**Background**
Food and building-material plants stack bags, cartons and whole layers onto pallets by hand or with slow gantries. They need a floor-mounted, four-axis palletizing robot arm that serves a conveyor and several pallets from one place. We are a machine builder with our own machine shop. The control cabinet is supplied separately.

**Goals**
- Carry 180 kg, gripper included, at 3,200 mm from the turning axis. The load's centre lies up to 250 mm below the tool face; a layer measures up to 1,200 by 800 mm.
- At 1,800 mm from the turning axis, bring the tool face anywhere from 0.3 to 2.0 m above the floor.
- Speeds: turning 110°/s, shoulder 112°/s, elbow 105°/s, tool 260°/s. Turning range ±180°, tool ±360°.
- Keep the tool face level within 0.2° under full load, everywhere in the working range.
- Repeat a position within ±0.5 mm.
- Make two million picks a year for ten years.

**Constraints**
- Dust and hose water: IP65.
- Mass up to 1,800 kg, because customers unload it with a small forklift.
- It stands on a concrete plinth of 1,000 by 700 mm.
- Motor supply from 400 V three-phase drives; 24 V for brakes and signals.
- Grippers fit ISO 9409-1-125-6-M10. They need a 12 mm air hose and a 24 V signal cable at the wrist.
- 60 robots a year, at a works cost of no more than 40,000 euros each without the cabinet.
- Welding hours are scarce, and there is no money for tools that only thousands of parts would repay.

## Design

**What 180 kg at 3.2 m asks**

The load weighs 1,766 N. I split the reach into 300 mm from the turning axis to the shoulder, a lower arm of 1,300, a forearm of 1,330, and 270 from the wrist pivot to the tool axis: 3,200 in all. With the shoulder 720 above the floor and the tool face 170 below the wrist pivot, the tool reaches 2.2 m high at 1,800 mm out, with the forearm 16° above level. For 0.3 m it hangs about 72° below level.

The tool must stay level. A driven wrist joint would hold 1,766 N x 0.27 m = 477 N m from the load alone. A drive like the tool axis's gives 500 N m, so its size wouldn't do once the wrist's own weight and any acceleration are added. It would also need another servo channel. I use two passive parallelograms instead: a rear link from a post on the column to a bell crank at the elbow, and a top link from the crank to a horn on the wrist. They need no power, which serves the cost aim.

Parallelograms fold flat, and that sets the limits. The rear one folds at 56° of backward lean, so I stop the arm at 40°, where the link still has a lever of 123 mm. The top one folds with the forearm 38° above level. The controller therefore keeps the forearm at most 16° above level, and limits shoulder and elbow jointly. Downward it stops at 100°, short of the fork's land at 104°.

**Getting the shoulder under its drive**

The links carry the 270 mm offset down to the column, so the shoulder feels the load at 1,300 + 1,330: 1,766 x 2.63 = 4.6 kN m. The arm's own weight brings that to an estimated 10.4 kN m. A 45 N m motor through a ratio of 159 at 80% gives 5.7 kN m. Something has to carry the rest.

A counterweight 0.6 m behind the shoulder would need 5,400 / (9.81 x 0.6) = 920 kg, and the robot would pass its 1,800 kg. I take a spring balancer: a pot that swings on the column, with a rod pinned to the lower arm at a radius of 200. At full reach the springs pull 12.1 kN + 74 N/mm x 209 mm = 27.6 kN on a lever of 195 mm, which is 5.4 kN m. The largest remainder anywhere is an estimated 5.68 kN m. That is just inside the rating, with nothing to spare.

At full stroke only 206 mm is left for the outer spring. One spring for 30 kN would need wire of about 30 mm and ten turns, over 300 mm when solid. Four nested springs fit. They are shot-peened, because two million picks a year is a fatigue duty.

**The four drives**

Turning, shoulder and elbow share one type of 7 kW motor, so there is one part to buy and stock.

- Turning: a hollow reducer of ratio 40 behind a 24:96 gear pair gives 160. The reducer limits it to 4.9 kN m rated and 12.25 peak. Load and arm have an estimated inertia of 3,700 kg m² at full reach, so peak torque gives 3.3 rad/s², and full speed in 0.6 s at best. The main bearing is rated for 30 kN m of tilt; the robot asks about 13 at rest and 25 with the shoulder at its peak.
- Elbow: the load asks 1,766 x 1.33 = 2.35 kN m, and about 3.5 with forearm, wrist and link. The reducer is rated at 4.5. The motor and its reducer could sit low down and drive the forearm through a rod, which would spare the shoulder 83 kg at the elbow. But a rod folds flat before 180°, and I want 185° of elbow travel to work close in as well as far out.
- Tool: its axis is vertical, so gravity asks nothing. A 1.2 by 0.8 m layer has 180 x (1.44 + 0.64) / 12 = 31 kg m². The rated 500 N m accelerates it at 16 rad/s², to full speed in 0.3 s.

All four motors turn at 2,860 to 2,970 rpm at the speeds asked. The large ones give 7 kW at 45 N m, which is about 1,490 rpm, so full speed is for short moves. All have brakes. The shoulder's holds 72 x 159 = 11.4 kN m, twice what hangs on it.

**Iron below, aluminium above**

Column, lower arm and forearm are hollow shapes that run into round housings. Built from plate they would eat the welding hours we lack, so they are sand castings with milled seats, which 60 a year suits. I allow 1.5° of draft and 3 mm of stock.

Base, column, lower arm, crank and links are ductile iron. The lower arm in aluminium would bend about 2.4 times as far. Forearm and wrist housing are aluminium A356: in iron they would weigh some 2.6 times as much, at the radius where the shoulder has no reserve.

The lower arm stands beside the shoulder housing, so forearm and load stay in the plane of the turning axis. M16 screws go in from the motors' side, through both reducers' carriers, into threads in the arm.

The link pivots run on pairs of tapered roller bearings. Each pair has a spacer ground to it, which sets the preload once the nut clamps the stack. With 1.3 g down and 0.5 g along the arm, the top link carries about 8 kN at its shortest lever, 145 mm.

Eight M20 anchors hold the base. At 25 kN m over a mean spacing of 420 mm, four of them share 60 kN, or 15 kN each. With the arm over a corner, the outermost takes about 21 kN.

**Ends of travel**

Turning through ±180° leaves no room for a fixed stop, so a pin under the column swings a dog against one of two horns. Both ends of turning and shoulder, and the elbow's closing end, have aluminium cups over polyurethane buffers. A cup folds in a hard blow and is replaced. The large ones take 1.7 kJ, which is a loaded arm at about half its full speed; from full speed the controller must brake first. The wrist's lands in the forearm's fork bear only a bump at jogging speed. Should the controller fail at full speed, a loaded arm could break through stops or lands and strike someone. So the three large motors have safety-rated encoders. The cabinet, which is supplied separately, must have a safety-rated circuit that reads them and brakes turning, shoulder and elbow to what each stop or land bears. The robot isn't released without it.

**Ten lines through a 60 mm bore**

Power and encoder cables, the air hose and the tool cable enter through a plate at the back of the base. They lie in a loose loop inside the base's drum, so turning twists them over 1.2 m, and rise through a sleeve in the hollow reducer. Four of them end at the turning and shoulder motors; six run on through the lower arm, and four of those through the forearm. Clamps or squeezed rubber entries hold both ends of the loops at shoulder, elbow and wrist, so none hangs on a plug. The encoder batteries sit on their own hatch, and buttons at the base free each brake.

**Building it up**

The base stands on an open trestle while the column comes down with its reducer, which is screwed from below. The crank is fitted to the lower arm on the bench, then the arm goes on, then forearm, wrist and tool flange. The balancer is closed in a press and held by two jack screws until its eye is pinned with the arm upright. The links follow, then harness and covers. Threads under the column's blocks take fork pockets for the forklift.

**Check against the brief**

- 180 kg at 3,200 mm: to be tested. By estimate the shoulder needs 5.68 of its 5.7 kN m at rest in its worst pose, which leaves no margin: the balancer must become stronger before release. The main bearing's tilt rating needs its supplier's word. The tilt on the wrist reducer's bearings, with the load's centre 250 mm below the tool face, has yet to be worked out.
- Tool face from 0.3 to 2.0 m at 1,800 mm: met, from 0.3 m at 72° below level to 2.2 m at 16° above.
- Speeds: geared for them; to be tested against the motors' torque curves.
- Turning ±180°, tool ±360°: met; at 180° the dog has swung 14.3° of its 15°, and the tool has no stop.
- Level within 0.2°: missed at the edges. I estimate 0.30° at full reach and up to 0.44° at the extremes, from the slender post, links, crank and horn. With the forearm at or below level, it should hold from 30° of backward to about 70° of forward lean. To be tested. Before release, post, links, crank and horn must together become three times as stiff, for 0.44 / 3 = 0.15° and some room for error in the estimate. The shoulder can't carry the added weight without a stronger balancer. The model still has the slender post, links, crank and horn and the weaker balancer.
- ±0.5 mm: to be tested. Preloaded pivots and cycloidal reducers serve it.
- Two million picks a year for ten years: to be tested, springs and reducers first. Their life over 20 million picks must be calculated beforehand.
- IP65: joints, covers and cable entries have seals; to be tested.
- Mass: met as drawn, at an estimated 1,570 kg of 1,800. The stiffer links and stronger balancer must keep within the other 230 kg.
- Plinth: met in size; the base covers about 820 by 580 mm of 1,000 by 700, connectors included. The anchors' hold in the concrete, 125 mm from its edge, isn't shown and needs a sum.
- 400 V and 24 V supply, tool face, hose and signal cable: met, with six M10 on 125 mm, a 12 mm hose and a 24 V socket.
- Works cost: not costed; all parts must be priced against the 40,000 euros before release. Passive levelling, steel springs and one type of motor for three axes serve it.
- 60 a year without costly tools or welding: met; no piece is welded.

design.py (build123d, millimetres) builds the pieces and their assembly, and ends with product, the parts list, where each made piece names the folder of its shop programs. Its other words: bodies: what moves as one, the first standing still; joins: how the copies of a body hold; joints: a tree, each at 0 in the pose drawn; loops: pins that close a linkage; couples: gears, screws, belts and cables; followers: pushed along until they touch; springs: their two ends; cables: drawn only; order: each copy with the way it comes from, and how far; show: about six seconds of the product at work; stands: false if it is held, hung or bolted down; mounted: what a wall, door or bench holds; pushed: stays until it is moved on; carries: the load of its use; yearly: how many are made in a year; spec: the ratings, loads, sizes and flows of such a product; turn: leaves its place by turning; drives: what moves each axis; tools: tool points with their payload; unit: two parts of one bought reducer or screw. Part 1 of 4:

FILE: design.py
"""Four-axis palletizing robot: 180 kg at 3200 mm. The arm reaches toward -x."""
import math
from functools import cache

from build123d import *


# ---- axes and links
SHOULDER_OUT, SHOULDER_UP = 300, 720
ARM, FOREARM = 1300, 1330
WRIST_OUT, FLANGE_DOWN = 270, 170
CRANK_FRONT, CRANK_REAR = (-310, 240), (375, 255)
SHOULDER = (-SHOULDER_OUT, SHOULDER_UP)
ELBOW = (SHOULDER[0], SHOULDER_UP + ARM)
WRIST = (ELBOW[0] - FOREARM, ELBOW[1])
POST = (SHOULDER[0] + CRANK_REAR[0], SHOULDER[1] + CRANK_REAR[1])
REAR_TOP = (POST[0], POST[1] + ARM)
FRONT_TOP = (ELBOW[0] + CRANK_FRONT[0], ELBOW[1] + CRANK_FRONT[1])
HORN = (FRONT_TOP[0] - FOREARM, FRONT_TOP[1])
AXIS_4 = WRIST[0] - WRIST_OUT

# ---- foundry and machine shop
STOCK, DRAFT = 3, 1.5
LEAD_IN = 1
PILOT_PLAY, SLIP, RUN_PLAY, PRESS = 0.04, 0.03, 0.06, 0.05  # on the diameter
KEY_PLAY, TURN_PLAY = 0.05, 0.12  # the two pilots of reducer 1 centre no motor
CAP_PRESS, CUP_PRESS = 0.09, 0.03
PITCH = {3: 0.5, 4: 0.7, 6: 1, 8: 1.25, 10: 1.5, 12: 1.75, 16: 2, 20: 2.5}
TAP_DRILL = {3: 2.5, 4: 3.3, 6: 5, 8: 6.8, 10: 8.5, 12: 10.2, 16: 14, 20: 17.5}
CLEAR = {3: 3.4, 4: 4.5, 6: 6.6, 8: 9, 10: 11, 12: 13.5, 16: 17.5, 20: 22}
CLAMP_D = 6.8  # holes by which castings are screwed to the machine's table
POINT = 0.3  # height of a drill's point, in diameters
CENTRE_DEEP = 4  # centre holes of long turned pieces
FITTING_STOCK = 0.4  # on each face of a spacer: a pair of tapered bearings asks for up to 0.64 more than its nominal length
CORD, GROOVE_W, GROOVE_DEEP = 3, 4, 2.3  # O-rings and their face grooves
ZERO_D, ZERO_DEEP = 6, 12  # a reamed hole on each side of a driven joint: a gauge with two pins enters both at the axis's zero
HOLE_PLUG = (8, 10)  # shuts a clamping hole that leads indoors

# ---- base
FOOT_H, PAD_H, PAD_X, PAD_Y = 50, 10, 152, 90
DRUM_R, DRUM_H = 250, 222
ANCHORS = [(x, s * y) for x, y in ((-263, 170), (-222, 222), (202, 225), (256, 225)) for s in (1, -1)]
ANCHOR_D = 22  # for M20 anchors
FLOOR_DOWELS, FLOOR_DOWEL = ((-262, -212), (310, 225)), (20, 25)  # blind from below
ROOT_BLEND = 10
BOX_X, BOX_Y, BOX_H, NECK_Y = 474, 238, 210, 165
DECK_Z, DECK_SEAT_D, DRUM_ROOM_R = 182, 280, 218
PANEL_Z, PANEL_W, PANEL_H, PANEL_T = 108, 440, 176, 4
FOAM_T, PANEL_SPACER = 3, (6.4, 10, 2)  # the screws clamp through spacers, which squeeze the panel's gasket by a third
WINDOW_W, WINDOW_H = 390, 128
PANEL_SCREWS = [(y, z) for y in (-208, -70, 70, 208) for z in (-77, 77)] + [(-208, 0), (208, 0)]
FLOOR_COVER_D, FLOOR_COVER_T, FLOOR_COVER_PCD, FLOOR_RING = 494, 3, 474, 450
EARTH_AT = (150, 255)
GASKET_T, GASKET_FITTED = 2, 1.7  # under the heavy sockets
SOCKETS, SOCKET_CUT, SOCKET_HOLES = ((-110, 31), (-110, -31)), (112, 35), (130, 32)  # heavy connector housings, size 24B
BRAKE_BOARD_AT, BATTERY_BOARD_AT, BOARD, BOARD_HOLES, STANDOFF_L = (95, 31), (103, -31), (140, 54, 1.6), (130, 44), 16
HATCH, HATCH_WINDOW, HATCH_HOLES = (188, 78), (146, 60), (168, 44)  # carries the battery board, and comes off for a change of cells
BOARD_CORNER, BOARD_PLUG, CELL_HOLDER_HOLES = 3, -58, ((20, 12), (20, -12))
BUTTONS, BUTTON_LEGS, STANDOFF_D = [(x, 12) for x in (-42, -14, 14, 42)], 4.4, 4.2
AIR_INLET, UNION_THREAD, UNION_L, UNION_HEX, UNION_NUT_T = (-8, 0), (20, 1.5), 34, (24, 6), 5

# ---- axis 1
R1 = dict(case=396, pilot=330, carrier=300, bore=110, case_pcd=364, carrier_pcd=240, ratio=40, ring=340)
# Its main bearing is two opposed rows of 42 tapered rollers, whose lines of pressure meet the axis 306 apart. The rated tilt of 30 kN m puts 98 kN on a row, a sixth of its static rating,
# 14 kN on a case screw and 42 on a base screw. The loaded robot asks 13 kN m at rest, 17 in a swing at full speed, and 25 with the shoulder at its peak.
R1_ROLLER, R1_ROLLER_PCD, R1_ROWS, R1_CONTACT = (20, 22), 305, (40, 90), 40  # diameter and length; heights of the rows; contact angle
R1_Z, TABLE_Z, TABLE_TOP, PILOT_H = 212, 317, 465, 10
MODULE, GEAR_TEETH, PINION_TEETH, BACKLASH = 2.5, 96, 24, 0.15
MOTOR_1_Y, MOTOR_1_Z = MODULE * (GEAR_TEETH + PINION_TEETH) / 2, 432
GEAR_Z, GEAR_W, GEAR_BORE, GEAR_PCD = 351, 25, 90, 112
PINION_Z, PINION_W, PINION_L, PINION_HUB = 349, 30, 80, 50
PINION_LAND, PINION_RELIEF = 39, 1.5  # the hub bears on the rotor's shoulder alone, and runs clear of the motor's nose
END_WASHER = (11, 46, 8)
PINION_ROOM_Z = TABLE_Z + PILOT_H - 1  # the cored floor lies under the end of the reducer's pilot, which so cuts clean through it
SLEEVE_D, SLEEVE_BORE, SLEEVE_L, SLEEVE_FLANGE, SLEEVE_T, SLEEVE_PCD = 70, 60, 274, 100, 10, 86
SLEEVE_SEAL, SLEEVE_SEAL_DEEP, SLEEVE_WAY = (70, 85, 8), 20, 74
CEILING_Z, PLUG_Z, GREASE_PLUGS = 398, 455, ((-122, 62), (122, 62))
R1_DRAIN = (90, R1["case"] / 2, 22)  # angle, radius, height

# ---- end stops
# A soft aluminium cup stands on a polyurethane buffer, and slides on a shoulder screw. The buffer takes a bump at jogging speed, and the cup bears rated torque and weight unharmed.
CUP, ELBOW_CUP = dict(d=40, wall=4, length=36, floor=4, buffer=8), dict(d=30, wall=4, length=20, floor=8, buffer=4)
CUP_SCREW, CUP_SCREW_HEAD, CUP_HOLE, CUP_THREAD = (8, 12, 6, 11), (13, 5.5, 4), 8.5, 13  # a shoulder screw's sizes are shoulder, its length, thread, its length; its head's are diameter, height, key
TOUCH = 0.2  # degrees between the end of a range and its cup

# ---- stop of axis 1: a pin under the column swings a dog on the base against the cup on one of two horns
STOP_PIN_AT, STOP_PIN_D, STOP_PIN_L, STOP_PIN_Z, NOSE_Z = (-236, 0), 40, 90, 280, 320
DOG_AT, DOG_Z, DOG_L, DOG_W, DOG_T, DOG_HUB_R, DOG_SWING = (390, 0), 268, 164, 36, 40, 26, 15
DOG_SCREW, DOG_HEAD, DOG_SCREW_SUNK, DOG_BOSS_R = (20, 40, 16, 22), (30, 14, 10), 16, 30
DOG_SINK = DOG_T + DOG_SCREW_SUNK - DOG_SCREW[1] + 1
HORN_ALONG, HORN_W, HORN_T, HORN_TOP, HORN_TIE = 100, 52, 44, 310, (56, 250)
HORN_SEAT = DOG_W / 2 + CUP["length"] + CUP["buffer"]  # beside the swung dog

# ---- column
HOUSING_R, HOUSING_FLANGE_R, HOUSING_NEAR, HOUSING_FAR = 200, 242, -109, 22
BLOCK_X, BLOCK_W, BLOCK_Y, BLOCK_H = 122, 116, 281, 69
BALANCER_Y, TRUNNION = -195, (295, 720)
BRACKET_IN, BRACKET_OUT = 160, 193  # from the balancer's middle
POST_Y = BALANCER_Y - BRACKET_OUT
HAUNCH_X, HAUNCH_L = BLOCK_X + 6, 102
TRUNNION_BOSS_R, TRUNNION_SEAT_D, TRUNNION_RECESS, TRUNNION_SUNK = 72, 52, 100, 14
COLUMN_CLAMPS_Z = [(s * x, y) for x, y in ((180, 225), (197, 152)) for s in (1, -1)]
FORK_THREADS = [(s * x, t * 262) for x in (150, 210) for s in (1, -1) for t in (1, -1)]  # M16 under the blocks, for the fork pockets that lift the robot
NECK_WINDOWS, NECK_WINDOW_D = ((-165, 500), (-262, 484)), 40
COLUMN_CLAMPS_Y = ((-85, 666), (-160, 892), (186, 764))

# ---- shoulder and elbow reducers and their seats
R2 = dict(flange=360, body=300, case_pcd=334, carrier=260, carrier_pcd=200, ratio=159, ring=305)
R3 = dict(flange=300, body=244, case_pcd=274, carrier=210, carrier_pcd=160, ratio=165, ring=250)
ELBOW_FLAT, ELBOW_FLAT_R = 255, 162  # at this angle the elbow's housing and plate end flush with the forearm's underside
CARRIER_Y, SEAT_Y, PILOT_L = -120, -40, 20
CASE_FLANGE_T, CARRIER_L, CARRIER_GRIP = 35, 130, 105
PLATE_T, PLATE_SPIGOT, MOTOR_SEAT_D, MOTOR_SEAT_DEEP = 21, 4, 242, 1
MOTOR_WASHER, MOTOR_THREAD, MOTOR_DRILL = (13, 24, 2.5), 15.2, 18  # the plates' threads are blind, and keep the grease in
MOTOR_Y = HOUSING_FAR + PLATE_T - MOTOR_SEAT_DEEP
DOWEL_D, DOWEL_L = 12, 30
DOWEL_LAND, DOWEL_WAIST = 3, 9  # a carrier's dowel is a diamond pin: it sets the angle, and leaves the centring to the pilot

# ---- servo motors: square flange, spigot, bolt circle, shaft, key, body, sockets
BIG = dict(side=180, spigot=114.3, nose=3, pcd=200, screw=12, flange=20, shaft=35, shaft_l=79, end=10, key=10, key_up=3, body=280, notch=32, cap=0, power=(40, 190), signal=(17, 250))
SMALL = dict(side=130, spigot=110, nose=6, pcd=145, screw=8, flange=12, shaft=22, shaft_l=55, end=6, key=6, key_up=2.5, body=158, notch=24, cap=38, power=(23, 104), signal=(17, 138))
SOCKET_L, PLUG_L = 18, 48

# ---- lower arm
ARM_BACK, ARM_PARTING, ARM_FACE, HEAD_FACE = -115, -152, -265, -240
LEAN_FORWARD, LEAN_BACK, ELBOW_SHUT, ELBOW_OPEN = 100, 40, 75, 110  # from upright, and from square
HUB_R, HUB_FACE_R, HEAD_R = 194, 177, 152
RECESS_R, RECESS_Y, HUB_COVER_D, HUB_COVER_SEAT = 118, -207, 200, 100
LEVER, LEVER_DIP = 200, 6.5
LUG = (LEVER * math.cos(math.radians(LEVER_DIP)), -LEVER * math.sin(math.radians(LEVER_DIP)))
LUG_R, CLEVIS_W, EYE_PIN_D, EYE_PIN_L, EYE_PIN_HEAD, EYE_PIN_PCD = 64, 46, 35, 102, (74, 6), 60
EYE_PIN_SEAT, CLEVIS_BOSS, EYE_PLAY = 44, 41, 0.1  # the needle bearings' inner rings lie between the pin's shoulder and a faced boss on the far cheek
HUB_PLATE_Y, HEAD_PLATE_Y = -160, -155
ARM_PORTS, PORT_D = (((0, 400), -119), ((30, 800), -136)), 64  # cable ports in the hidden face
# A stop block lies on a radius of its joint, at the angle middle; the mouths of its cups lie on radii half to either side, and so meet their lugs flat
FRONT_LUG, LUG_TIP, RIM_LUG, STOP_HALF, ELBOW_STOP_HALF = 208, 256, (168, 180), 26, 21
STOP = dict(joint=(0, 0), r=231, middle=FRONT_LUG - LEAN_FORWARD - TOUCH - STOP_HALF, half=STOP_HALF, y=-100, deep=48, high=70, cup=CUP, sides=(1, -1), cup_up=44,
            screw=16, grip=45, thread=29, screws=((-26, -6), (26, -6)), dowels=((-26, 14), (26, 14)))
ELBOW_STOP = dict(joint=(0, ARM), r=188, middle=RIM_LUG[1] + ELBOW_SHUT + TOUCH + ELBOW_STOP_HALF, half=ELBOW_STOP_HALF, y=-146, deep=52, high=34, cup=ELBOW_CUP, sides=(-1,), cup_up=18.5,
                  screw=12, grip=20, thread=23, screws=((-12, -10), (22, -10)), dowels=((-12, 14), (22, 14)))
REAR_LUG = STOP["middle"] - STOP_HALF - TOUCH - LEAN_BACK
ARM_CLAMPS = ((0, 38), (0, -38), (38, 0), (-38, 0), (0, ARM + 119))

# ---- forearm and wrist
FORE_W, FORE_WALL, ROOT_R, RING_R = 210, 15, 176, 183
CHEEK_IN, CHEEK_OUT, NOSE_R, FORK_DEEP = 84, 113, 60, 102
FORE_PORTS, VALVE_PAD, VALVE_SCREWS = ((-540, 40), (-1060, 30)), (-640, 42), ((-660, 42), (-620, 42))  # the pad takes the gripper's valves
RIM_LUG_R, RIM_LUG_Y, RING_STEP_R = (168, 208), -143, 168
# The fork has two lands, each with a buffer beside it. The wrist's ear meets one when the forearm is raised, and the sloping edge of its near wall meets the other when the forearm hangs
# Both lie beyond the controller's limits, and their load runs through horn, links and crank: they take a bump at jogging speed, at which the controller's collision detection cuts the drives.
LIFT_LIMIT, LIFT_SOLID, DROP_SOLID = 16, 20, 104  # from level: the controller's limit, and where the lands meet
EAR_R, EAR_DIP, EAR_Y, FORK_LUG_R = 98, 4, (27, 78), 59
WRIST_SLOPE, CORBEL_Y, DROP_BUFFER_X = ((-50, 76), (-112, 109)), -29, -74
FORK_BUFFER, FORK_BUFFER_SUNK, FORK_BUFFER_SCREW, FORK_BUFFER_SINK = (36, 20, 12), 8, (4, 12), (10, 8)  # squeezed by a third before metal meets metal
FORE_CLAMPS = ((193, 30), (193, -30), (-FOREARM, 52), (-FOREARM, -52))
WRIST_R, WRIST_WALL, WRIST_BOTTOM, TAIL_Y = 107, 17, -55, 78
HORN_WALL_Y, HORN_WALL_Z, HORN_TAPER = -69, 189, 3  # the horn's inner face and its foot, from which it runs out into the wall at 1 in 3
MOTOR_4_Z, MOTOR_4_SEAT = -27, 172
WRIST_DRAINS, WRIST_CLAMPS = [(x, s * y) for x, y in ((-160, 62), (-72, 20)) for s in (1, -1)], ((84, -28), (48, -44))
AIR_OUTLET, TOOL_OUTLET = (-135, 20), (-135, -20)  # in the wrist's floor
SHAFT_D, SHAFT_HEAD, TAIL_WAY = 50, 70, 68
WRIST_BEARING, WRIST_SEAL, WRIST_NUT = (50, 80, 20, 15.5), (62, 80, 7), (50, 70, 11)  # 32010 and KM10
WRIST_BEARING_Y, COLLAR_D, COLLAR_T, WRIST_SPACER_D = 50, 74, 4, 57
# The shaft's nut clamps the near cheek, the thrust ring, both cones, their spacer and the collar. The collar slides in the far cheek, and its rim stands clear whatever the bearings' width
THRUST_Y, THRUST_BOSS, COLLAR_CLEAR = 81, 66, 1
WRIST_BORE, MOTOR_4_RING_D = WRIST_BEARING[1] - 0.04, 118
WRIST_CAP_D, CAP_SEAT_D, CAP_SEAT_DEEP, CAP_T = 118, 84, 15, 5
R4 = dict(step=194, body=184, pilot=120, case_pcd=164, carrier=130, carrier_pcd=104, ratio=66)
R4_PORTS = ((45, R4["step"] / 2, 64), (135, R4["body"] / 2, 20))  # fill and drain: angle, radius, height
FLANGE_H, FLANGE_RECESS, FLANGE_NECK, FLANGE_RING = 45, 7, 144, 186
TOOL_D, TOOL_PCD, TOOL_BORE, TOOL_DOWEL = 160, 125, 80, 10  # ISO 9409-1-125-6-M10
R4_Z = FLANGE_H - FLANGE_RECESS - FLANGE_DOWN

# ---- link pivots: bearings 32008, locknut KM8
EYE_R, EYE_L, EYE_GAP = 47, 56, 2
BEARING, SEAL, LOCKNUT = (40, 68, 19, 14.5), (50, 68, 7), (40, 58, 9)  # a bearing's fourth size is the width of its cup
SPACER_L, SPACER_D, EYE_WAY = 5, 46, 60  # between the cups stands a rib of the eye, between the cones a spacer
EYE_BORE = BEARING[1] - CUP_PRESS
SHOULDER_AT = 10  # from the boss to the first bearing
RIB_AT = SHOULDER_AT + BEARING[2]
NUT_AT = RIB_AT + SPACER_L + BEARING[2]
EYE_DEEP = EYE_GAP + EYE_L - RIB_AT - SPACER_L
PIN_BORE, PIN_HEAD, PIN_PAD_R, SHORT_BOSS, LONG_BOSS = BEARING[0] + SLIP, (88, 5), 28, 35, 80
HOLD_KEY, HOLD_DRILL = (17.1, 12), (17.5, 16)  # a 17 mm key holds a pin or the wrist's shaft while its nut is turned
LINK_CAP_D, LINK_CAP_T = 74, 8
REAR_EYE_Y = POST_Y + SHORT_BOSS + EYE_GAP  # near face of the rear link's lower eye
REAR_TOP_Y = REAR_EYE_Y - 13  # and of its upper eye, whose pin must pass the lower arm's face while the forward stop yields
CRANK_FACE, CRANK_BACK, CRANK_HUB_R, CRANK_HUB_Y = -275, -244, 57, -309
CRANK_SWELL = 12  # the web is so much thicker at the rear boss than at the front one
CRANK_SINK, CRANK_SINK_R = 120, 15  # the rear pin's head lies in a sink through the rib, whose round corner leaves no notch in the arm's neck
CRANK_PIN_Y = CRANK_HUB_Y + EYE_L + EYE_GAP
CRANK_PIN_GRIP, CRANK_PIN_BOSS = LONG_BOSS + NUT_AT, 96  # between its two nuts; across its boss inside the lower arm's head
CRANK_FRONT_Y, CRANK_REAR_Y = -277, REAR_TOP_Y + EYE_L + EYE_GAP
TOP_REAR_Y = CRANK_FRONT_Y + SHORT_BOSS + EYE_GAP
HORN_Y, TOP_WEB = -150, (11, 23)  # the top link's web, to either side of its parting
TOP_FRONT_Y = HORN_Y - EYE_GAP - EYE_L

# ---- balancer, along its own x from the trunnion
POT_R, POT_BORE, POT_FRONT, POT_REAR, POT_FLOOR = 149, 264, -308, 175, 20
POT_BOSS_Y, TRUNNION_WAY = 156, 50
TRUNNION_BEARING, TRUNNION_FLANGE, TRUNNION_PCD = (35, 55, 25, 20, 47), (88, 8), 70  # GE 35 UK-2RS: bore, outside, widths of the rings, sphere
EYE_BEARING = (35, 55, 21, 20, 42)  # NA 4907-2RS: bore, outside, widths of the rings, raceway
PULLER = (12, 18)  # thread by which a pin is drawn out
LID_T, LID_PCD = 10, 281
LID_VENTS, VENT_THREAD = ((0, 110), (0, -110)), (12, 1.5)  # with the vents out, two jack screws push the seat forward until the eye's pin is free
POT_CLAMPS = ((50, -12), (34, 36), (-8, -50))
ROD_D, ROD_BUSH, WIPER, GUIDE_L, GUIDE_R = 40, (44, 40), (40, 50, 7), 128, 38
ROD_THREAD, EYE_THREAD, ROD_FLATS = (20, 35), (20, 28), (36, 20, 10)  # flats: across, length, from the rear end
STUD_IN_ROD = ROD_THREAD[1] - 4
ROD_EYE_R, ROD_EYE_W, ROD_EYE_NECK, ROD_EYE_BORE = 40, EYE_BEARING[2] + EYE_BEARING[3], 70, EYE_BEARING[1] - CUP_PRESS
NIPPLE_ANGLE, NIPPLE_THREAD, NIPPLE = 60, 8, (6, 5.5, 7, 10.5, 2)  # one over each bearing's grease groove: thread, its length, flats, height, bore
ROD_L, SEAT_D, SEAT_T, SEAT_SOCKET, SEAT_SINK = 457, 256, 45, 5, (33, 21)
SEAT_RIM, SEAT_STEP = 10, 3  # each spring stands on a step of its own
SPRINGS = dict(outer=(21, 256, 6.75, 203), middle=(18, 208, 8, 177), inner=(16, 166, 9.25, 105), core=(12, 128, 12.5, 163))  # wire, outside diameter, active coils, preload
LUG_AT = (SHOULDER[0] + LUG[0], SHOULDER[1] + LUG[1])
ROD_SPAN = math.dist(LUG_AT, TRUNNION)
POT_TILT = math.degrees(math.atan2(TRUNNION[1] - LUG_AT[1], TRUNNION[0] - LUG_AT[0]))
SEAT_X = ROD_EYE_NECK + ROD_L - SEAT_SOCKET - ROD_SPAN
SPRING_L = {name: SEAT_X + SEAT_T - SEAT_RIM - k * SEAT_STEP - POT_FRONT - POT_FLOOR for k, name in enumerate(SPRINGS)}

# ---- harness
POWER_D, LIGHT_D, SIGNAL_D, BUNDLE_D = 16, 12, 8, 52
LINES = {"power 1": POWER_D, "signal 1": SIGNAL_D, "power 2": POWER_D, "signal 2": SIGNAL_D, "power 3": POWER_D, "signal 3": SIGNAL_D, "power 4": LIGHT_D, "signal 4": SIGNAL_D, "air": LIGHT_D, "tool": SIGNAL_D}
SLEEVE_WAYS = dict(zip(LINES, ((16, 6), (20, -9), (-16, 6), (-9, 20), (-12, -13), (1, -21), (4, 19), (-1, 6), (5, -7), (12, -18))))
ARM_WAYS = {"power 3": (0, 13), "signal 3": (17, 6), "power 4": (11, -11), "signal 4": (0, -2), "air": (-11, -11), "tool": (-17, 6)}
FORE_WAYS = {"power 4": (10, -7), "signal 4": (7, 10), "air": (-10, -7), "tool": (-7, 10)}
# The lines are sheathed in polyurethane and rated for twisting. Both ends of each moving loop are held in split rubber, whose ways are smaller than the lines and flared: by a clamp, or by an entry.
# A screwed plate squeezes an entry by a sixth against the shoulder of its seat, so that it seals and grips. In between, the lines are tied into one bundle in a braided sleeve
WAY_BITE, WAY_FLARE = 0.5, 1.5
ENTRY, COLUMN_ENTRY = dict(seat=PORT_D, deep=14, length=17, way=54, screws=56), dict(seat=92, deep=8, length=9.5, way=70, screws=84)
ENTRY_NECK, ENTRY_PLATE_T, ENTRY_PLATE_RIM, ENTRY_PAD_R, FITTING_THREAD = 11, 4, 9, 48, 14
CLAMP_HALF, CLAMP_BORE, CLAMP_SCREWS, LINER = (80, 34, 30), 52, 66, (53, 60, 5)  # the liner's diameter, and its collars' diameter and height
LINER_END = CLAMP_HALF[2] / 2 + LINER[2]
STAY, STAY_REACH, STAY_SCREWS = (154, 44, 10), 34, ((72, 0), (98, 0))  # a plate on the column's far bracket holds the first clamp over the sleeve; measured from the clamp
COLUMN_CLAMP, ELBOW_CLAMP, FORE_CLAMP, WRIST_CLAMP = (10, BALANCER_Y + BRACKET_OUT - 2 + STAY[2], 745), (160, HOUSING_FAR + PLATE_T, -140), (-330, CHEEK_OUT, -20), (-150, 96, 0)  # their seats, each from its link's origin
SLEEVE_BUSH = (54, 68, 20, 6)  # bore, collar, length in the sleeve, collar's height
BIGHT_AT, BIGHT_R = (312, 30), 72  # the bundle's slack behind the panel
LOOP_R, LOOP_Z, CLIP_ANGLE, CLIP_R, CLIP_Z, CLIP_T = 153, 60, 300, 196, 150, 2  # the bundle's twist loop in the drum, and the clip that ends it


# ================================================================ drawing aids
def ring(count, pcd, start=0.0, centre=(0, 0)):
    """Places on a bolt circle."""
    turns = [math.radians(start + 360 * k / count) for k in range(count)]
    return [(centre[0] + pcd / 2 * math.cos(a), centre[1] + pcd / 2 * math.sin(a)) for a in turns]


def polar(r, angle, centre=(0, 0)):
    return ring(1, 2 * r, angle, centre)[0]


def xyz(point, y=0):
    return [point[0], y, point[1]]


def side(y):
    """A plane at y whose sketches are drawn in x and z; its normal points to -y."""
    return Plane((0, y, 0), (1, 0, 0), (0, -1, 0))


def back(y):
    """A plane at y whose normal points to +y."""
    return Plane((0, y, 0), (1, 0, 0), (0, 1, 0))


def level(z):
    return Plane.XY.offset(z)


def end(x):
    """A plane at x whose sketches are drawn in y and z."""
    return Plane.YZ.offset(x)


def outward(plane, angle, r, height, at=(0, 0)):
    """A plane that touches a round of radius r about the given plane's normal."""
    way = plane.from_local_coords(polar(1, angle)) - plane.origin
    return Plane(plane.from_local_coords((*polar(r, angle, at), height)), plane.z_dir, way)


def figure(*corners):
    """A closed outline. (u, v) is a corner, (u, v, r) a rounded one, [u, v] the middle of an arc."""
    edges, last, via = [], corners[0], None
    for c in (*corners[1:], corners[0]):
        if isinstance(c, list):
            via = c
            continue
        edges.append(Edge.make_three_point_arc(last[:2], tuple(via), c[:2]) if via else Edge.make_line(last[:2], c[:2]))
        last, via = c, None
    face = Face(Wire(edges))
    for c in corners:
        if isinstance(c, tuple) and len(c) == 3:
            face = face.fillet_2d(c[2], [face.vertices().sort_by_distance(c[:2])[0]])
    return face


def disc(r, at=(0, 0)):
    return Face(Wire.make_circle(r, Plane((*at, 0))))


def oblong(w, h, r, at=(0, 0)):
    return figure(*[(at[0] + a * w / 2, at[1] + b * h / 2, r) for a, b in ((-1, -1), (1, -1), (1, 1), (-1, 1))])


def both_sides(*corners):
    """An outline that is symmetric about its first axis, from the half with v > 0."""
    return figure(*corners, *[type(c)((c[0], -c[1], *c[2:])) for c in reversed(corners)])


def pad(plane, outline, height, slope=0.0, edge=0.0, root=0.0, mode=Mode.ADD):
    """Extrudes an outline from a plane, with draft, and with its far and its near edge rounded."""
    way = plane.z_dir * math.copysign(1, height)
    with BuildPart(mode=Mode.PRIVATE) as lump:
        extrude(plane * outline, abs(height), dir=way)
        is_end = lambda f: f.geom_type == GeomType.PLANE and abs(f.normal_at().dot(way)) > 0.9999
        if slope:
            draft([f for f in lump.faces() if not is_end(f)], Plane(plane.origin, z_dir=way), slope)
        for radius, k in ((edge, -1), (root, 0)):
            if radius:
                fillet(sorted(filter(is_end, lump.faces()), key=lambda f: f.center().dot(way))[k].edges(), radius)
    if mode != Mode.PRIVATE:
        add(lump.part, mode=mode)
    return lump.part


def turned(plane, *profile, at=(0, 0), mode=Mode.ADD):
    """Revolves a profile of (radius, height) about the plane's normal."""
    seat = plane.location * Pos(*at)
    return revolve(seat * (Plane.XZ * figure(*profile)), Axis(seat.position, plane.z_dir), mode=mode)


def sink(plane, places, *steps, lead=0.0, point=False, up=False):
    """Stepped holes (diameter, depth) against the plane's normal, or along it if up."""
    way, profile, last = 1 if up else -1, [(0, 0)], 0
    for d, depth in steps:
        profile += [(d / 2 + lead, 0), (d / 2, lead)] if lead and not last else [(d / 2, last)]
        profile.append((d / 2, depth))
        last = depth
    profile.append((0, last + POINT * steps[-1][0] * point))
    tool = Solid.revolve(Plane.XZ * figure(*[(r, way * h) for r, h in profile]), 360, Axis.Z)
    add([plane.location * Pos(*p) * tool for p in places], mode=Mode.SUBTRACT)


def through(plane, places, d, depth, up=False):
    sink(plane, places, (d, depth), up=up)


def tapped(plane, places, size, depth, up=False):
    """Blind threads, drilled three pitches deeper."""
    sink(plane, places, (size, depth), (TAP_DRILL[size], depth + 3 * PITCH[size]), point=True, up=up)


def zero_holes(*planes):
    for plane in planes:
        sink(plane, [(0, 0)], (ZERO_D, ZERO_DEEP), point=True)


def seal_groove(plane, d, at=(0, 0), up=False):
    """Face groove for an O-ring of mean diameter d."""
    deep = GROOVE_DEEP if up else -GROOVE_DEEP
    a, b = (d - GROOVE_W) / 2, (d + GROOVE_W) / 2
    turned(plane, (a, 0), (b, 0), (b, deep), (a, deep), at=at, mode=Mode.SUBTRACT)


def tube(bore, d, length, lead=0.0):
    """A ring standing on z = 0."""
    a, b = bore / 2, d / 2
    rim = [(b - lead, 0), (b, lead), (b, length - lead), (b - lead, length)] if lead else [(b, 0), (b, length)]
    return turned(Plane.XY, (a, 0), *rim, (a, length))


def key_socket(z):
    sink(level(z), [(0, 0)], HOLD_DRILL, point=True)
    pad(level(z), figure(*ring(6, HOLD_KEY[0] / math.cos(math.pi / 6))), -HOLD_KEY[1], mode=Mode.SUBTRACT)


def case_bolts(r, centre=(0, 0)):
    return ring(16, r["case_pcd"], 11.25, centre)


def carrier_bolts(r, centre=(0, 0)):
    return ring(12, r["carrier_pcd"], 15, centre)


def dowel_at(r, centre=(0, 0)):
    return [(centre[0] + r["carrier_pcd"] / 2, centre[1])]


def motor_bolts(m, centre=(0, 0)):
    return ring(4, m["pcd"], 45, centre)


def housing_bore(r):
    return r["flange"] + 4


def plate_bolts(r, centre=(0, 0), hand=1):
    """hand: 1 as seen from the arm, -1 as seen from the motor."""
    turns = [a for a in range(15, 360, 30) if r is not R3 or a != ELBOW_FLAT]
    return [ring(1, housing_bore(r) + 28, hand * a, centre)[0] for a in turns]


def beyond_flat(hand=1):
    return oblong(40, 200, 1, (ELBOW_FLAT_R + 20, 0)).rotate(Axis.Z, hand * ELBOW_FLAT)


def plate_plugs(r):
    return ring(2, housing_bore(r) - 50, 90)


def corners(w, h, at=(0, 0)):
    return [(at[0] + a * w / 2, at[1] + b * h / 2) for a in (-1, 1) for b in (-1, 1)]


R1_CASE_BOLTS, R4_CASE_BOLTS = ring(24, R1["case_pcd"], 90)[1:], ring(8, R4["case_pcd"], 22.5)  # axis 1 has none under its pinion
GEAR_BOLTS, SLEEVE_BOLTS, LID_BOLTS = ring(6, GEAR_PCD), ring(4, SLEEVE_PCD, 45), ring(8, LID_PCD, 22.5)
FLOOR_BOLTS, FLANGE_BOLTS, TOOL_BOLTS = ring(12, FLOOR_COVER_PCD, 15), ring(6, R4["carrier_pcd"], 15), ring(6, TOOL_PCD, 30)
FLANGE_DOWEL, TOOL_DOWEL_AT = ring(1, R4["carrier_pcd"], 105), [(TOOL_PCD / 2, 0)]
TRUNNION_BOLTS, EYE_PIN_BOLTS = ring(6, TRUNNION_PCD), ring(3, EYE_PIN_PCD, 90)
AXIS_4_AT = (-WRIST_OUT, 0)
TABLE_R = 244
ZEROS = dict(
    base=[outward(Plane.XY, 90, DRUM_R - 1, 204)],
    column=[outward(Plane.XY, 90, TABLE_R, TABLE_Z + 12), outward(side(0), 300, HOUSING_R + 1, 96, SHOULDER)],
    arm=[outward(side(0), 300, HUB_R, 136), outward(side(0), 20, HEAD_R, 136, (0, ARM))],
    forearm=[outward(side(0), 20, RING_R, 100)],
    wrist=[outward(Plane.XY, 90, WRIST_R, WRIST_BOTTOM + 14, AXIS_4_AT)],
    flange=[outward(Plane.XY, 90, FLANGE_RING / 2, FLANGE_H - 7.5)],
)
FLANK = [Plane((*DOG_AT, DOG_Z + DOG_T / 2), polar(1, 180 - s * DOG_SWING), polar(1, -s * (90 + DOG_SWING))) for s in (1, -1)]  # x runs along the swung dog, and z away from its horn
HORN_SEATS = [Plane(flank.from_local_coords((HORN_ALONG, 0, -HORN_SEAT)), flank.x_dir, flank.z_dir) for flank in FLANK]
SLOPE_ANGLE = math.degrees(math.atan2(WRIST_SLOPE[1][1] - WRIST_SLOPE[0][1], WRIST_SLOPE[1][0] - WRIST_SLOPE[0][0]))
THRUST_FACE, CLEVIS_FACE = side(-THRUST_Y), side(BALANCER_Y + EYE_BEARING[2] + EYE_PLAY)


def on_slope(x):
    return (x, WRIST_SLOPE[0][1] + (x - WRIST_SLOPE[0][0]) * math.tan(math.radians(SLOPE_ANGLE)))


def landing(x):
    """Where a point of the wrist's slope meets the hanging forearm."""
    return polar(math.hypot(*on_slope(x)), math.degrees(math.atan2(on_slope(x)[1], x)) - DROP_SOLID, (-FOREARM, 0))


def fork_seat(at, y, angle, way):
    """A buffer's seat, sunk under a land that runs at the angle; way is 1 if the land faces counterclockwise."""
    return Plane(xyz(polar(-FORK_BUFFER_SUNK, angle + 90 * way, at), y), xyz(polar(1, angle)), xyz(polar(1, angle + 90 * way)))


FORK_SEATS = [fork_seat(polar((FORK_LUG_R + EAR_R + 1) / 2, LIFT_SOLID - EAR_DIP, (-FOREARM, 0)), EAR_Y[0] + FORK_BUFFER[1] / 2, LIFT_SOLID - EAR_DIP, -1),
              fork_seat(landing(DROP_BUFFER_X), CORBEL_Y - 2 - FORK_BUFFER[1] / 2, SLOPE_ANGLE - DROP_SOLID, 1)]


def stop_seat(stop):
    """A stop block's seat on the lower arm: x runs counterclockwise, and y outward."""
    return Plane(xyz(polar(stop["r"], stop["middle"], stop["joint"]), stop["y"]), xyz(polar(1, stop["middle"] + 90)), (0, 1, 0))


def stop_flank(stop, v):
    """Half the block's width, v outside its middle."""
    half = math.radians(stop["half"])
    return ((stop["r"] + v) * math.sin(half) - stop["cup"]["length"] - stop["cup"]["buffer"]) / math.cos(half)


def stop_pad(stop, margin):
    return oblong(2 * (stop_flank(stop, stop["deep"] / 2) + margin), stop["deep"] + 2 * margin, 6)


def cup_seats(stop):
    """On the block's flanks."""
    mouths = [(polar(stop["r"], 90 - s * stop["half"], (0, -stop["r"])), 90 - s * (90 + stop["half"])) for s in stop["sides"]]
    return [Plane((*polar(-stop["cup"]["length"] - stop["cup"]["buffer"], way, at), stop["cup_up"]), (0, 0, 1), (*polar(1, way), 0)) for at, way in mouths]


def entry_screws(entry, at=(0, 0)):
    return corners(entry["screws"], entry["screws"], at)


def entry_seat(plane, entry, at=(0, 0), up=False):
    sink(plane, [at], (entry["seat"], entry["deep"]), lead=LEAD_IN, up=up)
    tapped(plane, entry_screws(entry, at), 6, FITTING_THREAD, up=up)


def clamp_seat(at):
    """Its x runs across the bundle, which rises at the column and runs level elsewhere."""
    return Plane(at, (1, 0, 0) if at is COLUMN_CLAMP else (0, 0, 1), (0, 1, 0))


CLAMP_BOLTS, CLAMP_PAD = ring(2, CLAMP_SCREWS), (CLAMP_HALF[0] + 6, CLAMP_HALF[2] + 6, 6)
STAY_SEAT, STAY_THREAD = clamp_seat(COLUMN_CLAMP).offset(-STAY[2]), 18


def gear_outline(teeth):
    """Involute teeth at 20 degrees; one stands on +x."""
    pitch = MODULE * teeth / 2
    base, tip, root = pitch * math.cos(math.radians(20)), pitch + MODULE, pitch - 1.25 * MODULE
    involute = lambda r: math.tan(math.acos(base / r)) - math.acos(base / r)
    half = lambda r: math.pi / 2 / teeth - BACKLASH / 2 / pitch + involute(pitch) - involute(max(r, base))
    low, points = max(base, root), []
    for k in range(teeth):
        at = lambda r, s: tuple(r * f(2 * math.pi * k / teeth + s * half(r)) for f in (math.cos, math.sin))
        foot = [root] * (low > root)
        points += [*(at(r, -1) for r in foot), at(low, -1), list(at((low + tip) / 2, -1)), at(tip, -1), at(tip, 1), list(at((low + tip) / 2, 1)), at(low, 1), *(at(r, 1) for r in foot)]
    return figure(*points)


# ================================================================ castings: the skin as cast, the rooms that cores leave, then the machining
@cache
def base_skin():
    with BuildPart() as p:
        foot = both_sides((-255, 98, 8), (-305, 148, 20), (-305, 222, 30), (-264, 259, 40), [30, 290], (350, 256, 10), (362, 200, 10))
        pad(level(-STOCK), foot, FOOT_H + STOCK, DRAFT, 6)
        turned(Plane.XY, (0, -STOCK), (DRUM_R + 12, -STOCK), (DRUM_R + 12, FOOT_H - 1), (DRUM_R + 11.5, FOOT_H + 1), [DRUM_R + 4.5, FOOT_H + 5], (DRUM_R + 1.5, FOOT_H + 14), (DRUM_R - 2, DRUM_H, 3), (0, DRUM_H))
        pad(level(-STOCK), both_sides((-268, 101, 9), (-200, 101, 9)), 165, DRAFT, 6)  # flat at the front
        box = both_sides((150, NECK_Y + 3, 20), (281, NECK_Y + 3, 8), (357, BOX_Y + 9, 20), (BOX_X, BOX_Y + 3, 18))
        pad(level(-STOCK), box, BOX_H + STOCK, DRAFT, 10)
        pad(end(BOX_X - 12), oblong(PANEL_W + 4, PANEL_H + 4, 12, (0, PANEL_Z)), 12 + STOCK)  # seat of the panel
        channel = figure((196, BOX_H + 5), (198, 146, 26), (256, 146, 26), (258, BOX_H + 5))
        for s in (1, -1):
            pad(side(s * (NECK_Y + 3)), channel, s * 14, mode=Mode.SUBTRACT)
            for a, b in (((180, NECK_Y + 1), (283, NECK_Y + 1)), ((279, NECK_Y - 1), (346, BOX_Y - 4)), ((-252, 99), (-228, 99))):  # blends at the roots of the box and of the flat
                a, b = (Vector(x, s * y, FOOT_H) for x, y in (a, b))
                blend = figure((-4, -1), (ROOT_BLEND + 1, -1), (ROOT_BLEND + 1, 0.3), [0.4 * ROOT_BLEND, 0.35 * ROOT_BLEND], (0.5, ROOT_BLEND + 1), (-4, ROOT_BLEND + 1))
                pad(Plane(a, Vector(0, 0, s).cross(b - a), s * (b - a)), blend, s * (b - a).length)
        for seat in HORN_SEATS:  # horns of the stop
            pad(Plane(seat.origin - seat.z_dir * HORN_T / 2, seat.x_dir, (0, 0, 1)).offset(HORN_TOP - seat.origin.Z), oblong(HORN_W, HORN_T, 5), BOX_H - 5 - HORN_TOP)
        pad(level(BOX_H - 5), oblong(*HORN_TIE, 8, (DOG_AT[0] - 76, 0)), DOG_Z - BOX_H, edge=3)  # ties the horns
        pad(level(BOX_H - 5), disc(DOG_BOSS_R, DOG_AT), DOG_Z + STOCK - BOX_H + 5, DRAFT)
    return p.part


@cache
def base_rooms():
    with BuildPart() as p:
        roof = DECK_Z + 2
        for outline in (oblong(2 * PAD_X, 640, 5), oblong(700, 2 * PAD_Y, 5), oblong(200, 540, 5, (445, 0)), disc(FLOOR_COVER_D / 2 + 6)):
            pad(level(-40), outline, 40 + PAD_H)  # relief between the four feet
        pad(level(PAD_H - STOCK), disc(FLOOR_COVER_D / 2), STOCK, mode=Mode.SUBTRACT)  # stock on the cover's seat
        turned(Plane.XY, (0, -40), (DRUM_ROOM_R + 2, -40), (DRUM_ROOM_R - 2, roof, 15), (DECK_SEAT_D / 2 - 3, roof), (DECK_SEAT_D / 2 - 6, DECK_Z - STOCK), (SLEEVE_D / 2 - STOCK, DECK_Z - STOCK), (SLEEVE_D / 2 - STOCK, DRUM_H + 30), (0, DRUM_H + 30))
        pad(level(R1_Z + STOCK), disc(R1["carrier"] / 2 - STOCK), 20)
        pad(level(34), both_sides((150, 128, 20), (290, 128, 10), (372, BOX_Y - 20, 20), (BOX_X - 24, BOX_Y - 24, 16)), 150, edge=10, root=10)
        pad(end(BOX_X - 40), oblong(WINDOW_W, WINDOW_H, 14, (0, PANEL_Z)), 80)
        pad(level(CLIP_Z), oblong(50, 30, 8, (CLIP_R + 12, 0)).rotate(Axis.Z, CLIP_ANGLE), roof - CLIP_Z + 5, mode=Mode.SUBTRACT)  # boss of the harness clip
    return p.part

def make_base():
    with BuildPart() as p:
        add(base_skin())
        add(base_rooms(), mode=Mode.SUBTRACT)
        pad(level(0), oblong(1000, 700, 5), -10, mode=Mode.SUBTRACT)
        pad(end(BOX_X + 1), oblong(600, 400, 5, (0, PANEL_Z)), 10, mode=Mode.SUBTRACT)
        through(level(FOOT_H + 1), ANCHORS, ANCHOR_D, 60)
        sink(level(DRUM_H), [(0, 0)], (R1["carrier"] + TURN_PLAY, DRUM_H - R1_Z), (SLEEVE_D + PILOT_PLAY, 50), lead=LEAD_IN)
        through(level(DECK_Z), [(0, 0)], DECK_SEAT_D, 10)
        through(level(PAD_H), [(0, 0)], FLOOR_COVER_D + 6, PAD_H)
        through(level(R1_Z), carrier_bolts(R1), CLEAR[16], 40)
        sink(level(R1_Z), dowel_at(R1), (DOWEL_D, DOWEL_L / 2), point=True)
        tapped(level(DECK_Z), SLEEVE_BOLTS, 6, 12, up=True)
        tapped(level(PAD_H), FLOOR_BOLTS, 6, 15, up=True)
        seal_groove(level(PAD_H), FLOOR_RING + CORD, up=True)
        tapped(level(FOOT_H), [EARTH_AT], 8, 17)
        tapped(end(BOX_X + 1), [(y, z + PANEL_Z) for y, z in PANEL_SCREWS], 6, 12)
        tapped(level(CLIP_Z), [polar(CLIP_R, CLIP_ANGLE)], 8, 17, up=True)
        sink(level(0), FLOOR_DOWELS, FLOOR_DOWEL, point=True, up=True)
        through(level(DOG_Z), [DOG_AT], 2 * DOG_BOSS_R + 6, 8, up=True)
        sink(level(DOG_Z), [DOG_AT], (DOG_SCREW[0] + SLIP, DOG_SCREW_SUNK), lead=LEAD_IN)
        tapped(level(DOG_Z - DOG_SCREW_SUNK), [DOG_AT], DOG_SCREW[2], DOG_SCREW[3] + 4)
        for seat in HORN_SEATS:
            tapped(seat, [(0, 0)], CUP_SCREW[2], CUP_THREAD)
        zero_holes(*ZEROS["base"])
    return p.part


@cache
def column_skin():
    with BuildPart() as p:
        z = TABLE_Z
        turned(Plane.XY, (0, z - STOCK), (200, z - STOCK), (204, z + 1.5), (TABLE_R - 2, z + 1.5), (TABLE_R, z + 3.5), (TABLE_R, 338), (236, 345), (212, 352, 14), (212, 373), (217, 379.5), (236, 385.4), (238, 388), (238, 400, 5), (100, TABLE_TOP, 15), (0, TABLE_TOP))
        for sx in (1, -1):
            for sy in (1, -1):  # transport blocks
                pad(level(z + 0.5), oblong(BLOCK_W, BLOCK_Y - 60, 4, (sx * (BLOCK_X + BLOCK_W / 2), sy * (BLOCK_Y + 60) / 2)), BLOCK_H - 2, edge=2)
        pad(level(323), both_sides((-262, 78, 5), (-200, 78, 5)), 48, edge=4)  # nose
        pad(level(345), both_sides((-256, 84), [-248, 108], (-236, 130), (-220, 130)), 25, edge=3)  # its ledges
        pad(level(NOSE_Z), oblong(70, 52, 20, (-245, -4)), 120)
        pad(level(445), oblong(50, 22, 3, (105, 0)).rotate(Axis.Z, -70), TABLE_TOP + 2 - 445, 5, 1.5)  # rib on the cone
        lug_root, rise = HOUSING_R + 6, FRONT_LUG - 3.5
        web = figure((*polar(LUG_TIP, FRONT_LUG, SHOULDER), 4), (-500, 553, 60), (-454, 515, 80), (-275, 438, 30), (-236, 392, 5), (-110, 420, 5), (-110, 640, 5), (*polar(160, rise, SHOULDER), 5),
                     (*polar(lug_root, rise, SHOULDER), 3), (*polar(lug_root, FRONT_LUG, SHOULDER), 3))
        pad(side(-80), web, -48, root=2)
        rear_lug = figure(polar(HOUSING_R - 10, REAR_LUG, SHOULDER), (*polar(LUG_TIP, REAR_LUG, SHOULDER), 4), (*polar(LUG_TIP, REAR_LUG - 11, SHOULDER), 10), polar(HOUSING_R - 10, REAR_LUG - 20, SHOULDER))
        pad(side(-80), rear_lug, -84, root=2)
        pad(level(650), disc(60), 200, mode=Mode.SUBTRACT)  # the mill's spindle passes this lug on its way to the crown
        pad(end(-232), figure((10, 380), (190, 380), (190, 388), (10, 522)), 26, edge=3, root=3)  # stays the neck on its far side
        pad(side(-40), figure((-470, 570), (-400, 490, 60), (-262, 432, 20), (-225, 392), (-90, 425), (-90, 620)), -(HOUSING_FAR + 40 - 4))
        far, seat = -HOUSING_FAR, housing_bore(R2) / 2 + 26
        turned(side(0), (0, far - STOCK), (seat, far - STOCK), (seat + 4, far + 1), (HOUSING_FLANGE_R - 2, far + 1), (HOUSING_FLANGE_R, far + 3), (HOUSING_FLANGE_R, -2), (HOUSING_FLANGE_R - 2, 0), (HOUSING_R + 2, 0, 8), (HOUSING_R, -HOUSING_NEAR - 2), (HOUSING_R - 2, -HOUSING_NEAR), (0, -HOUSING_NEAR), at=SHOULDER)
        inner = BALANCER_Y - BRACKET_IN
        shelf = figure((-150, 388), (-228, 392), (POST_Y + 4, 499), (POST_Y + 4, 600), (inner - 1, 600), (inner - 1, 536, 40), (-262, 466, 60), (-150, 425))
        pad(end(14), shelf, 158)
        haunch = figure((-170, 378), (-256, 378), (-343, 468, 20), (-360, 518, 20), (-378, 590), (-378, 600), (-362, 600), (-268, 503, 12), (-264, 462, 12), (-170, 428))
        pad(end(HAUNCH_X), haunch, HAUNCH_L, edge=3, root=3)  # stands the near bracket on the rear block, so that the balancer's pull doesn't move the rear link's post
        bracket = figure((-17, 497, 6), (176, 518, 8), (180, 547, 20), (340, 672, 6), (290, 780, 6), (213, 744, 40), (163, 737, 6), (POST[0] + 46, POST[1], 6), (POST[0] - 47, POST[1], 6), (3, 535, 20))
        pad(side(inner), bracket, inner - POST_Y - 2, edge=4, root=3)
        pad(side(inner - 0.5), figure((145, 725), (145, 752), (192, 756, 30), (228, 782, 40), (TRUNNION[0], 789), (TRUNNION[0], 725)), 16, edge=3)  # ledge on the bracket's edge
        pad(side(POST_Y + 4), oblong(52, 40, 6, (36, 528)), 6, edge=2)
        pad(side(POST_Y + SHORT_BOSS - 1), disc(EYE_R + 2, POST), SHORT_BOSS - 1 + STOCK)
        pad(side(POST_Y + SHORT_BOSS + STOCK), disc(PIN_PAD_R, POST), 2 * STOCK)
        far_bracket = figure((58, 440, 6), (185, 395, 6), (205, 530, 60), (340, 672, 6), (290, 788, 6), (205, 783, 40), (58, 788, 20))
        pad(side(BALANCER_Y + BRACKET_OUT - 2), far_bracket, BRACKET_OUT - BRACKET_IN - 2, edge=4, root=4)
        for s in (1, -1):
            pad(side(BALANCER_Y + s * (BRACKET_IN - 1)), disc(TRUNNION_BOSS_R, TRUNNION), -s * (BRACKET_OUT - BRACKET_IN + 1 + STOCK))
        pad(level(380), disc(42, (192, -160)), 62, edge=3)  # round boss under the balancer
        for at in GREASE_PLUGS:
            pad(level(410), disc(18, at), PLUG_Z - 410, edge=2)
        pad(level(MOTOR_1_Z + STOCK), oblong(204, 204, 14, (0, MOTOR_1_Y + 8)), 60, mode=Mode.SUBTRACT)
        pad(level(392), oblong(186, 186, 14, (0, MOTOR_1_Y)), MOTOR_1_Z + STOCK - 392)  # seat of motor 1
    return p.part


def housing_room(r, at):
    """The cored bore of a reducer's housing, with stock at its pilot and seat."""
    body, bore = r["body"] / 2, housing_bore(r) / 2
    return turned(side(0), (0, -60), (bore - STOCK, -60), (bore - STOCK, -SEAT_Y - STOCK), (body - STOCK, -SEAT_Y - STOCK), (body - STOCK, PILOT_L - SEAT_Y - 4), (body + 3, PILOT_L - SEAT_Y + 2), (body + 3, 150), (0, 150), at=at)


def housing_seat(r, at):
    """Face, bore, seat, pilot and threads of a reducer's housing."""
    face = side(HOUSING_FAR)
    through(face, [at], housing_bore(r) + 64, 10)
    sink(face, [at], (housing_bore(r), HOUSING_FAR - SEAT_Y), (r["body"] + PILOT_PLAY, HOUSING_FAR - SEAT_Y + PILOT_L + 3), lead=LEAD_IN, up=True)
    sink(side(SEAT_Y), [at], (r["body"] + PILOT_PLAY, 2), lead=LEAD_IN, up=True)
    seal_groove(face, housing_bore(r) + 10, at, up=True)
    tapped(side(SEAT_Y), case_bolts(r, at), 12, 28, up=True)
    tapped(face, plate_bolts(r, at), 8, 16, up=True)


@cache
def column_rooms():
    with BuildPart() as p:
        pilot = R1["pilot"] / 2 - 12
        turned(Plane.XY, (0, 290), (pilot, 290), (pilot, 352), (166, 356), (170, 361), (170, 397), (165, 404), (70, 440), (SLEEVE_WAY / 2 - STOCK, 440), (SLEEVE_WAY / 2 - STOCK, 490), (0, 490))
        pad(level(CEILING_Z), oblong(300, 220, 10, (0, 148)), 60, mode=Mode.SUBTRACT)
        pad(level(PINION_ROOM_Z), disc(42, (0, MOTOR_1_Y)), CEILING_Z + 2 - PINION_ROOM_Z)
        pad(level(CEILING_Z - 4), disc(BIG["spigot"] / 2 - 4, (0, MOTOR_1_Y)), 60)
        for sx in (1, -1):
            for sy in (1, -1):  # pockets under the blocks
                pad(level(300), figure((sx * 140, sy * 243, 8), (sx * 220, sy * 243, 8), (sx * 220, sy * 84, 8), (sx * 196, sy * 84, 8), (sx * 140, sy * 166, 8)), 64, edge=5)
        pad(level(300), disc(STOP_PIN_D / 2 - 2 * STOCK, STOP_PIN_AT), 122, edge=5)
        neck = figure((-340, 494, 6), (-262, 456, 20), (-205, 445, 10), (-128, 478, 10), (-124, 560, 8), (-215, 512, 150), (-300, 500, 150))
        pad(side(-54), neck, -46, edge=5, root=5)  # the neck is a closed box
        for at in NECK_WINDOWS:
            pad(side(-20), disc(NECK_WINDOW_D / 2, at), -80)
        housing_room(R2, SHOULDER)
        for at, y0, y1 in ((TRUNNION, POST_Y - 30, BALANCER_Y - BRACKET_IN + 20), (TRUNNION, BALANCER_Y + BRACKET_IN - 20, 30)):
            pad(side(y1), disc(TRUNNION_SEAT_D / 2 - STOCK, at), y1 - y0)
    return p.part


def make_column():
    with BuildPart() as p:
        add(column_skin())
        add(column_rooms(), mode=Mode.SUBTRACT)
        under, seat, motor = level(TABLE_Z), level(MOTOR_1_Z), (0, MOTOR_1_Y)
        through(under, [(0, 0)], 412, 10)
        sink(under, [(0, 0)], (R1["pilot"] + TURN_PLAY, PILOT_H + 2), lead=LEAD_IN, up=True)
        tapped(under, R1_CASE_BOLTS, 12, 22, up=True)
        sink(level(TABLE_TOP), [(0, 0)], (SLEEVE_SEAL[1], SLEEVE_SEAL_DEEP), (SLEEVE_WAY, 30))
        entry_seat(level(TABLE_TOP), COLUMN_ENTRY)
        sink(level(TABLE_TOP - COLUMN_ENTRY["deep"]), [(0, 0)], (SLEEVE_SEAL[1], 2), lead=LEAD_IN / 2)
        pad(seat, oblong(196, 196, 10, (0, MOTOR_1_Y + 6)), 8, mode=Mode.SUBTRACT)
        sink(seat, [motor], (BIG["spigot"] + PILOT_PLAY, 8), lead=LEAD_IN)
        seal_groove(seat, BIG["spigot"] + 14, motor)
        tapped(seat, motor_bolts(BIG, motor), 12, 23)
        sink(level(PLUG_Z), GREASE_PLUGS, (10, 14), (TAP_DRILL[10], 70))
        through(level(390), COLUMN_CLAMPS_Z, CLAMP_D, 30)
        housing_seat(R2, SHOULDER)
        through(side(30), COLUMN_CLAMPS_Y, CLAMP_D, 70, up=True)
        for s in (1, -1):
            face = side(BALANCER_Y + s * BRACKET_OUT)
            through(face, [TRUNNION], 2 * TRUNNION_BOSS_R + 6, 8, up=s < 0)
            sink(face, [TRUNNION], (TRUNNION_RECESS, TRUNNION_SUNK), lead=LEAD_IN, up=s > 0)
            floor = face.offset(s * TRUNNION_SUNK)
            sink(floor, [TRUNNION], (TRUNNION_SEAT_D, 24), lead=LEAD_IN, up=s > 0)
            through(floor, ring(6, TRUNNION_PCD, 0, TRUNNION), 8, 24, up=s > 0)
        through(side(POST_Y), [POST], 2 * EYE_R + 10, 8, up=True)
        sink(side(POST_Y), [POST], (PIN_BORE, 40), lead=LEAD_IN)
        through(side(POST_Y + SHORT_BOSS), [POST], 2 * PIN_PAD_R + 2, 6)
        sink(level(NOSE_Z), [STOP_PIN_AT], (STOP_PIN_D - PRESS, STOP_PIN_Z + STOP_PIN_L - NOSE_Z), lead=LEAD_IN, up=True)
        through(level(NOSE_Z), [STOP_PIN_AT], STOP_PIN_D + 8, 4)
        tapped(level(TABLE_Z + 0.5), FORK_THREADS, 16, 30, up=True)
        zero_holes(*ZEROS["column"])
        tapped(STAY_SEAT, STAY_SCREWS, 8, STAY_THREAD)
    return p.part


def arm_outline(hub, inset):
    """The lower arm from the side, flowing out of its hub."""
    a, b = math.radians(148), math.radians(58)
    return figure((hub * math.cos(a), hub * math.sin(a), 150), [0, -hub], (hub * math.cos(b) - 0.35 * (hub - HUB_FACE_R), math.sqrt(hub ** 2 - (hub * math.cos(b) - 0.35 * (hub - HUB_FACE_R)) ** 2), 60), (112 - inset, 560, 3000), (129 - inset, 960, 30), (121 - inset, 986, 30), (150 - inset, 1190, 300),
                  (150 - inset, ARM + 10, 20), (-148 + inset, ARM + 10, 20), (-114 + inset, 960, 1700), (-161 + inset, 420, 2500))


@cache
def arm_skin():
    with BuildPart() as p:
        with BuildPart(mode=Mode.PRIVATE) as front:
            loft([side(ARM_PARTING) * arm_outline(HUB_R, 0), side(ARM_FACE) * arm_outline(HUB_FACE_R, 4)], ruled=True)
            fillet(front.faces().sort_by(Axis.Y)[0].edges(), 8)
        add(front.part)
        pad(side(ARM_PARTING), arm_outline(HUB_R, 0), ARM_PARTING - ARM_BACK, DRAFT)
        pad(end(-250), figure((ARM_BACK + 1, 196), (-123, 204), (-123, 450), (-148, 960), (-148, ARM + 50), (-100, ARM + 50), (-100, 196)), 500, mode=Mode.SUBTRACT)
        lug = figure((70, 190, 8), (196, 44, 8), (200, -86, 8), (128, -112, 80), (70, -150, 8))
        for y, edge in ((ARM_FACE + 1, 5), (-137, 3)):
            pad(side(ARM_PARTING), lug, ARM_PARTING - y, DRAFT, edge)
        for y in (ARM_FACE - STOCK, -136):
            pad(side(ARM_PARTING), disc(LUG_R + 2, LUG), ARM_PARTING - y, DRAFT)
        step = figure((-200, 1198), (-104, 1196, 15), [-8, 1155], (84, 1194, 15), (200, 1193), (200, 1500), (-200, 1500))
        pad(side(ARM_FACE - 1), step, ARM_FACE - 2 - HEAD_FACE, DRAFT, 8, mode=Mode.SUBTRACT)
        for y, edge in ((HEAD_FACE, 6), (ARM_BACK, 2)):
            pad(side(ARM_PARTING), disc(HEAD_R, (0, ARM)), ARM_PARTING - y, DRAFT, edge)
        pad(Plane((62, ARM_FACE, 1075), (93, 0, -157), (157, -900, 93)), oblong(330, 150, 1, (0, 70)), 40, mode=Mode.SUBTRACT)  # facet under the head
        turned(side(ARM_FACE), (0, 2), (RECESS_R + 8, 2), (RECESS_R + 8, 0), (RECESS_R, 0, 4), (RECESS_R - 4, ARM_FACE - RECESS_Y, 10), (0, ARM_FACE - RECESS_Y), mode=Mode.SUBTRACT)
        for z in (250, 1000):  # raised pads
            pad(side(ARM_FACE + 1), oblong(66, 36, 16, (-14, z)), 6, 5, 2)
        for at, y in ARM_PORTS:
            pad(side(ARM_PARTING), disc(ENTRY_PAD_R + 1, at), ARM_PARTING - y - STOCK, DRAFT)
        for stop in (STOP, ELBOW_STOP):
            pad(stop_seat(stop).offset(ARM_PARTING - stop["y"]), stop_pad(stop, 2), stop["y"] + STOCK - ARM_PARTING, DRAFT)
        pad(side(HEAD_FACE + 1), disc(PIN_PAD_R + 1, (0, ARM)), HEAD_FACE + 1 - CRANK_PIN_Y + STOCK, DRAFT)  # carries the crank's pin
    return p.part
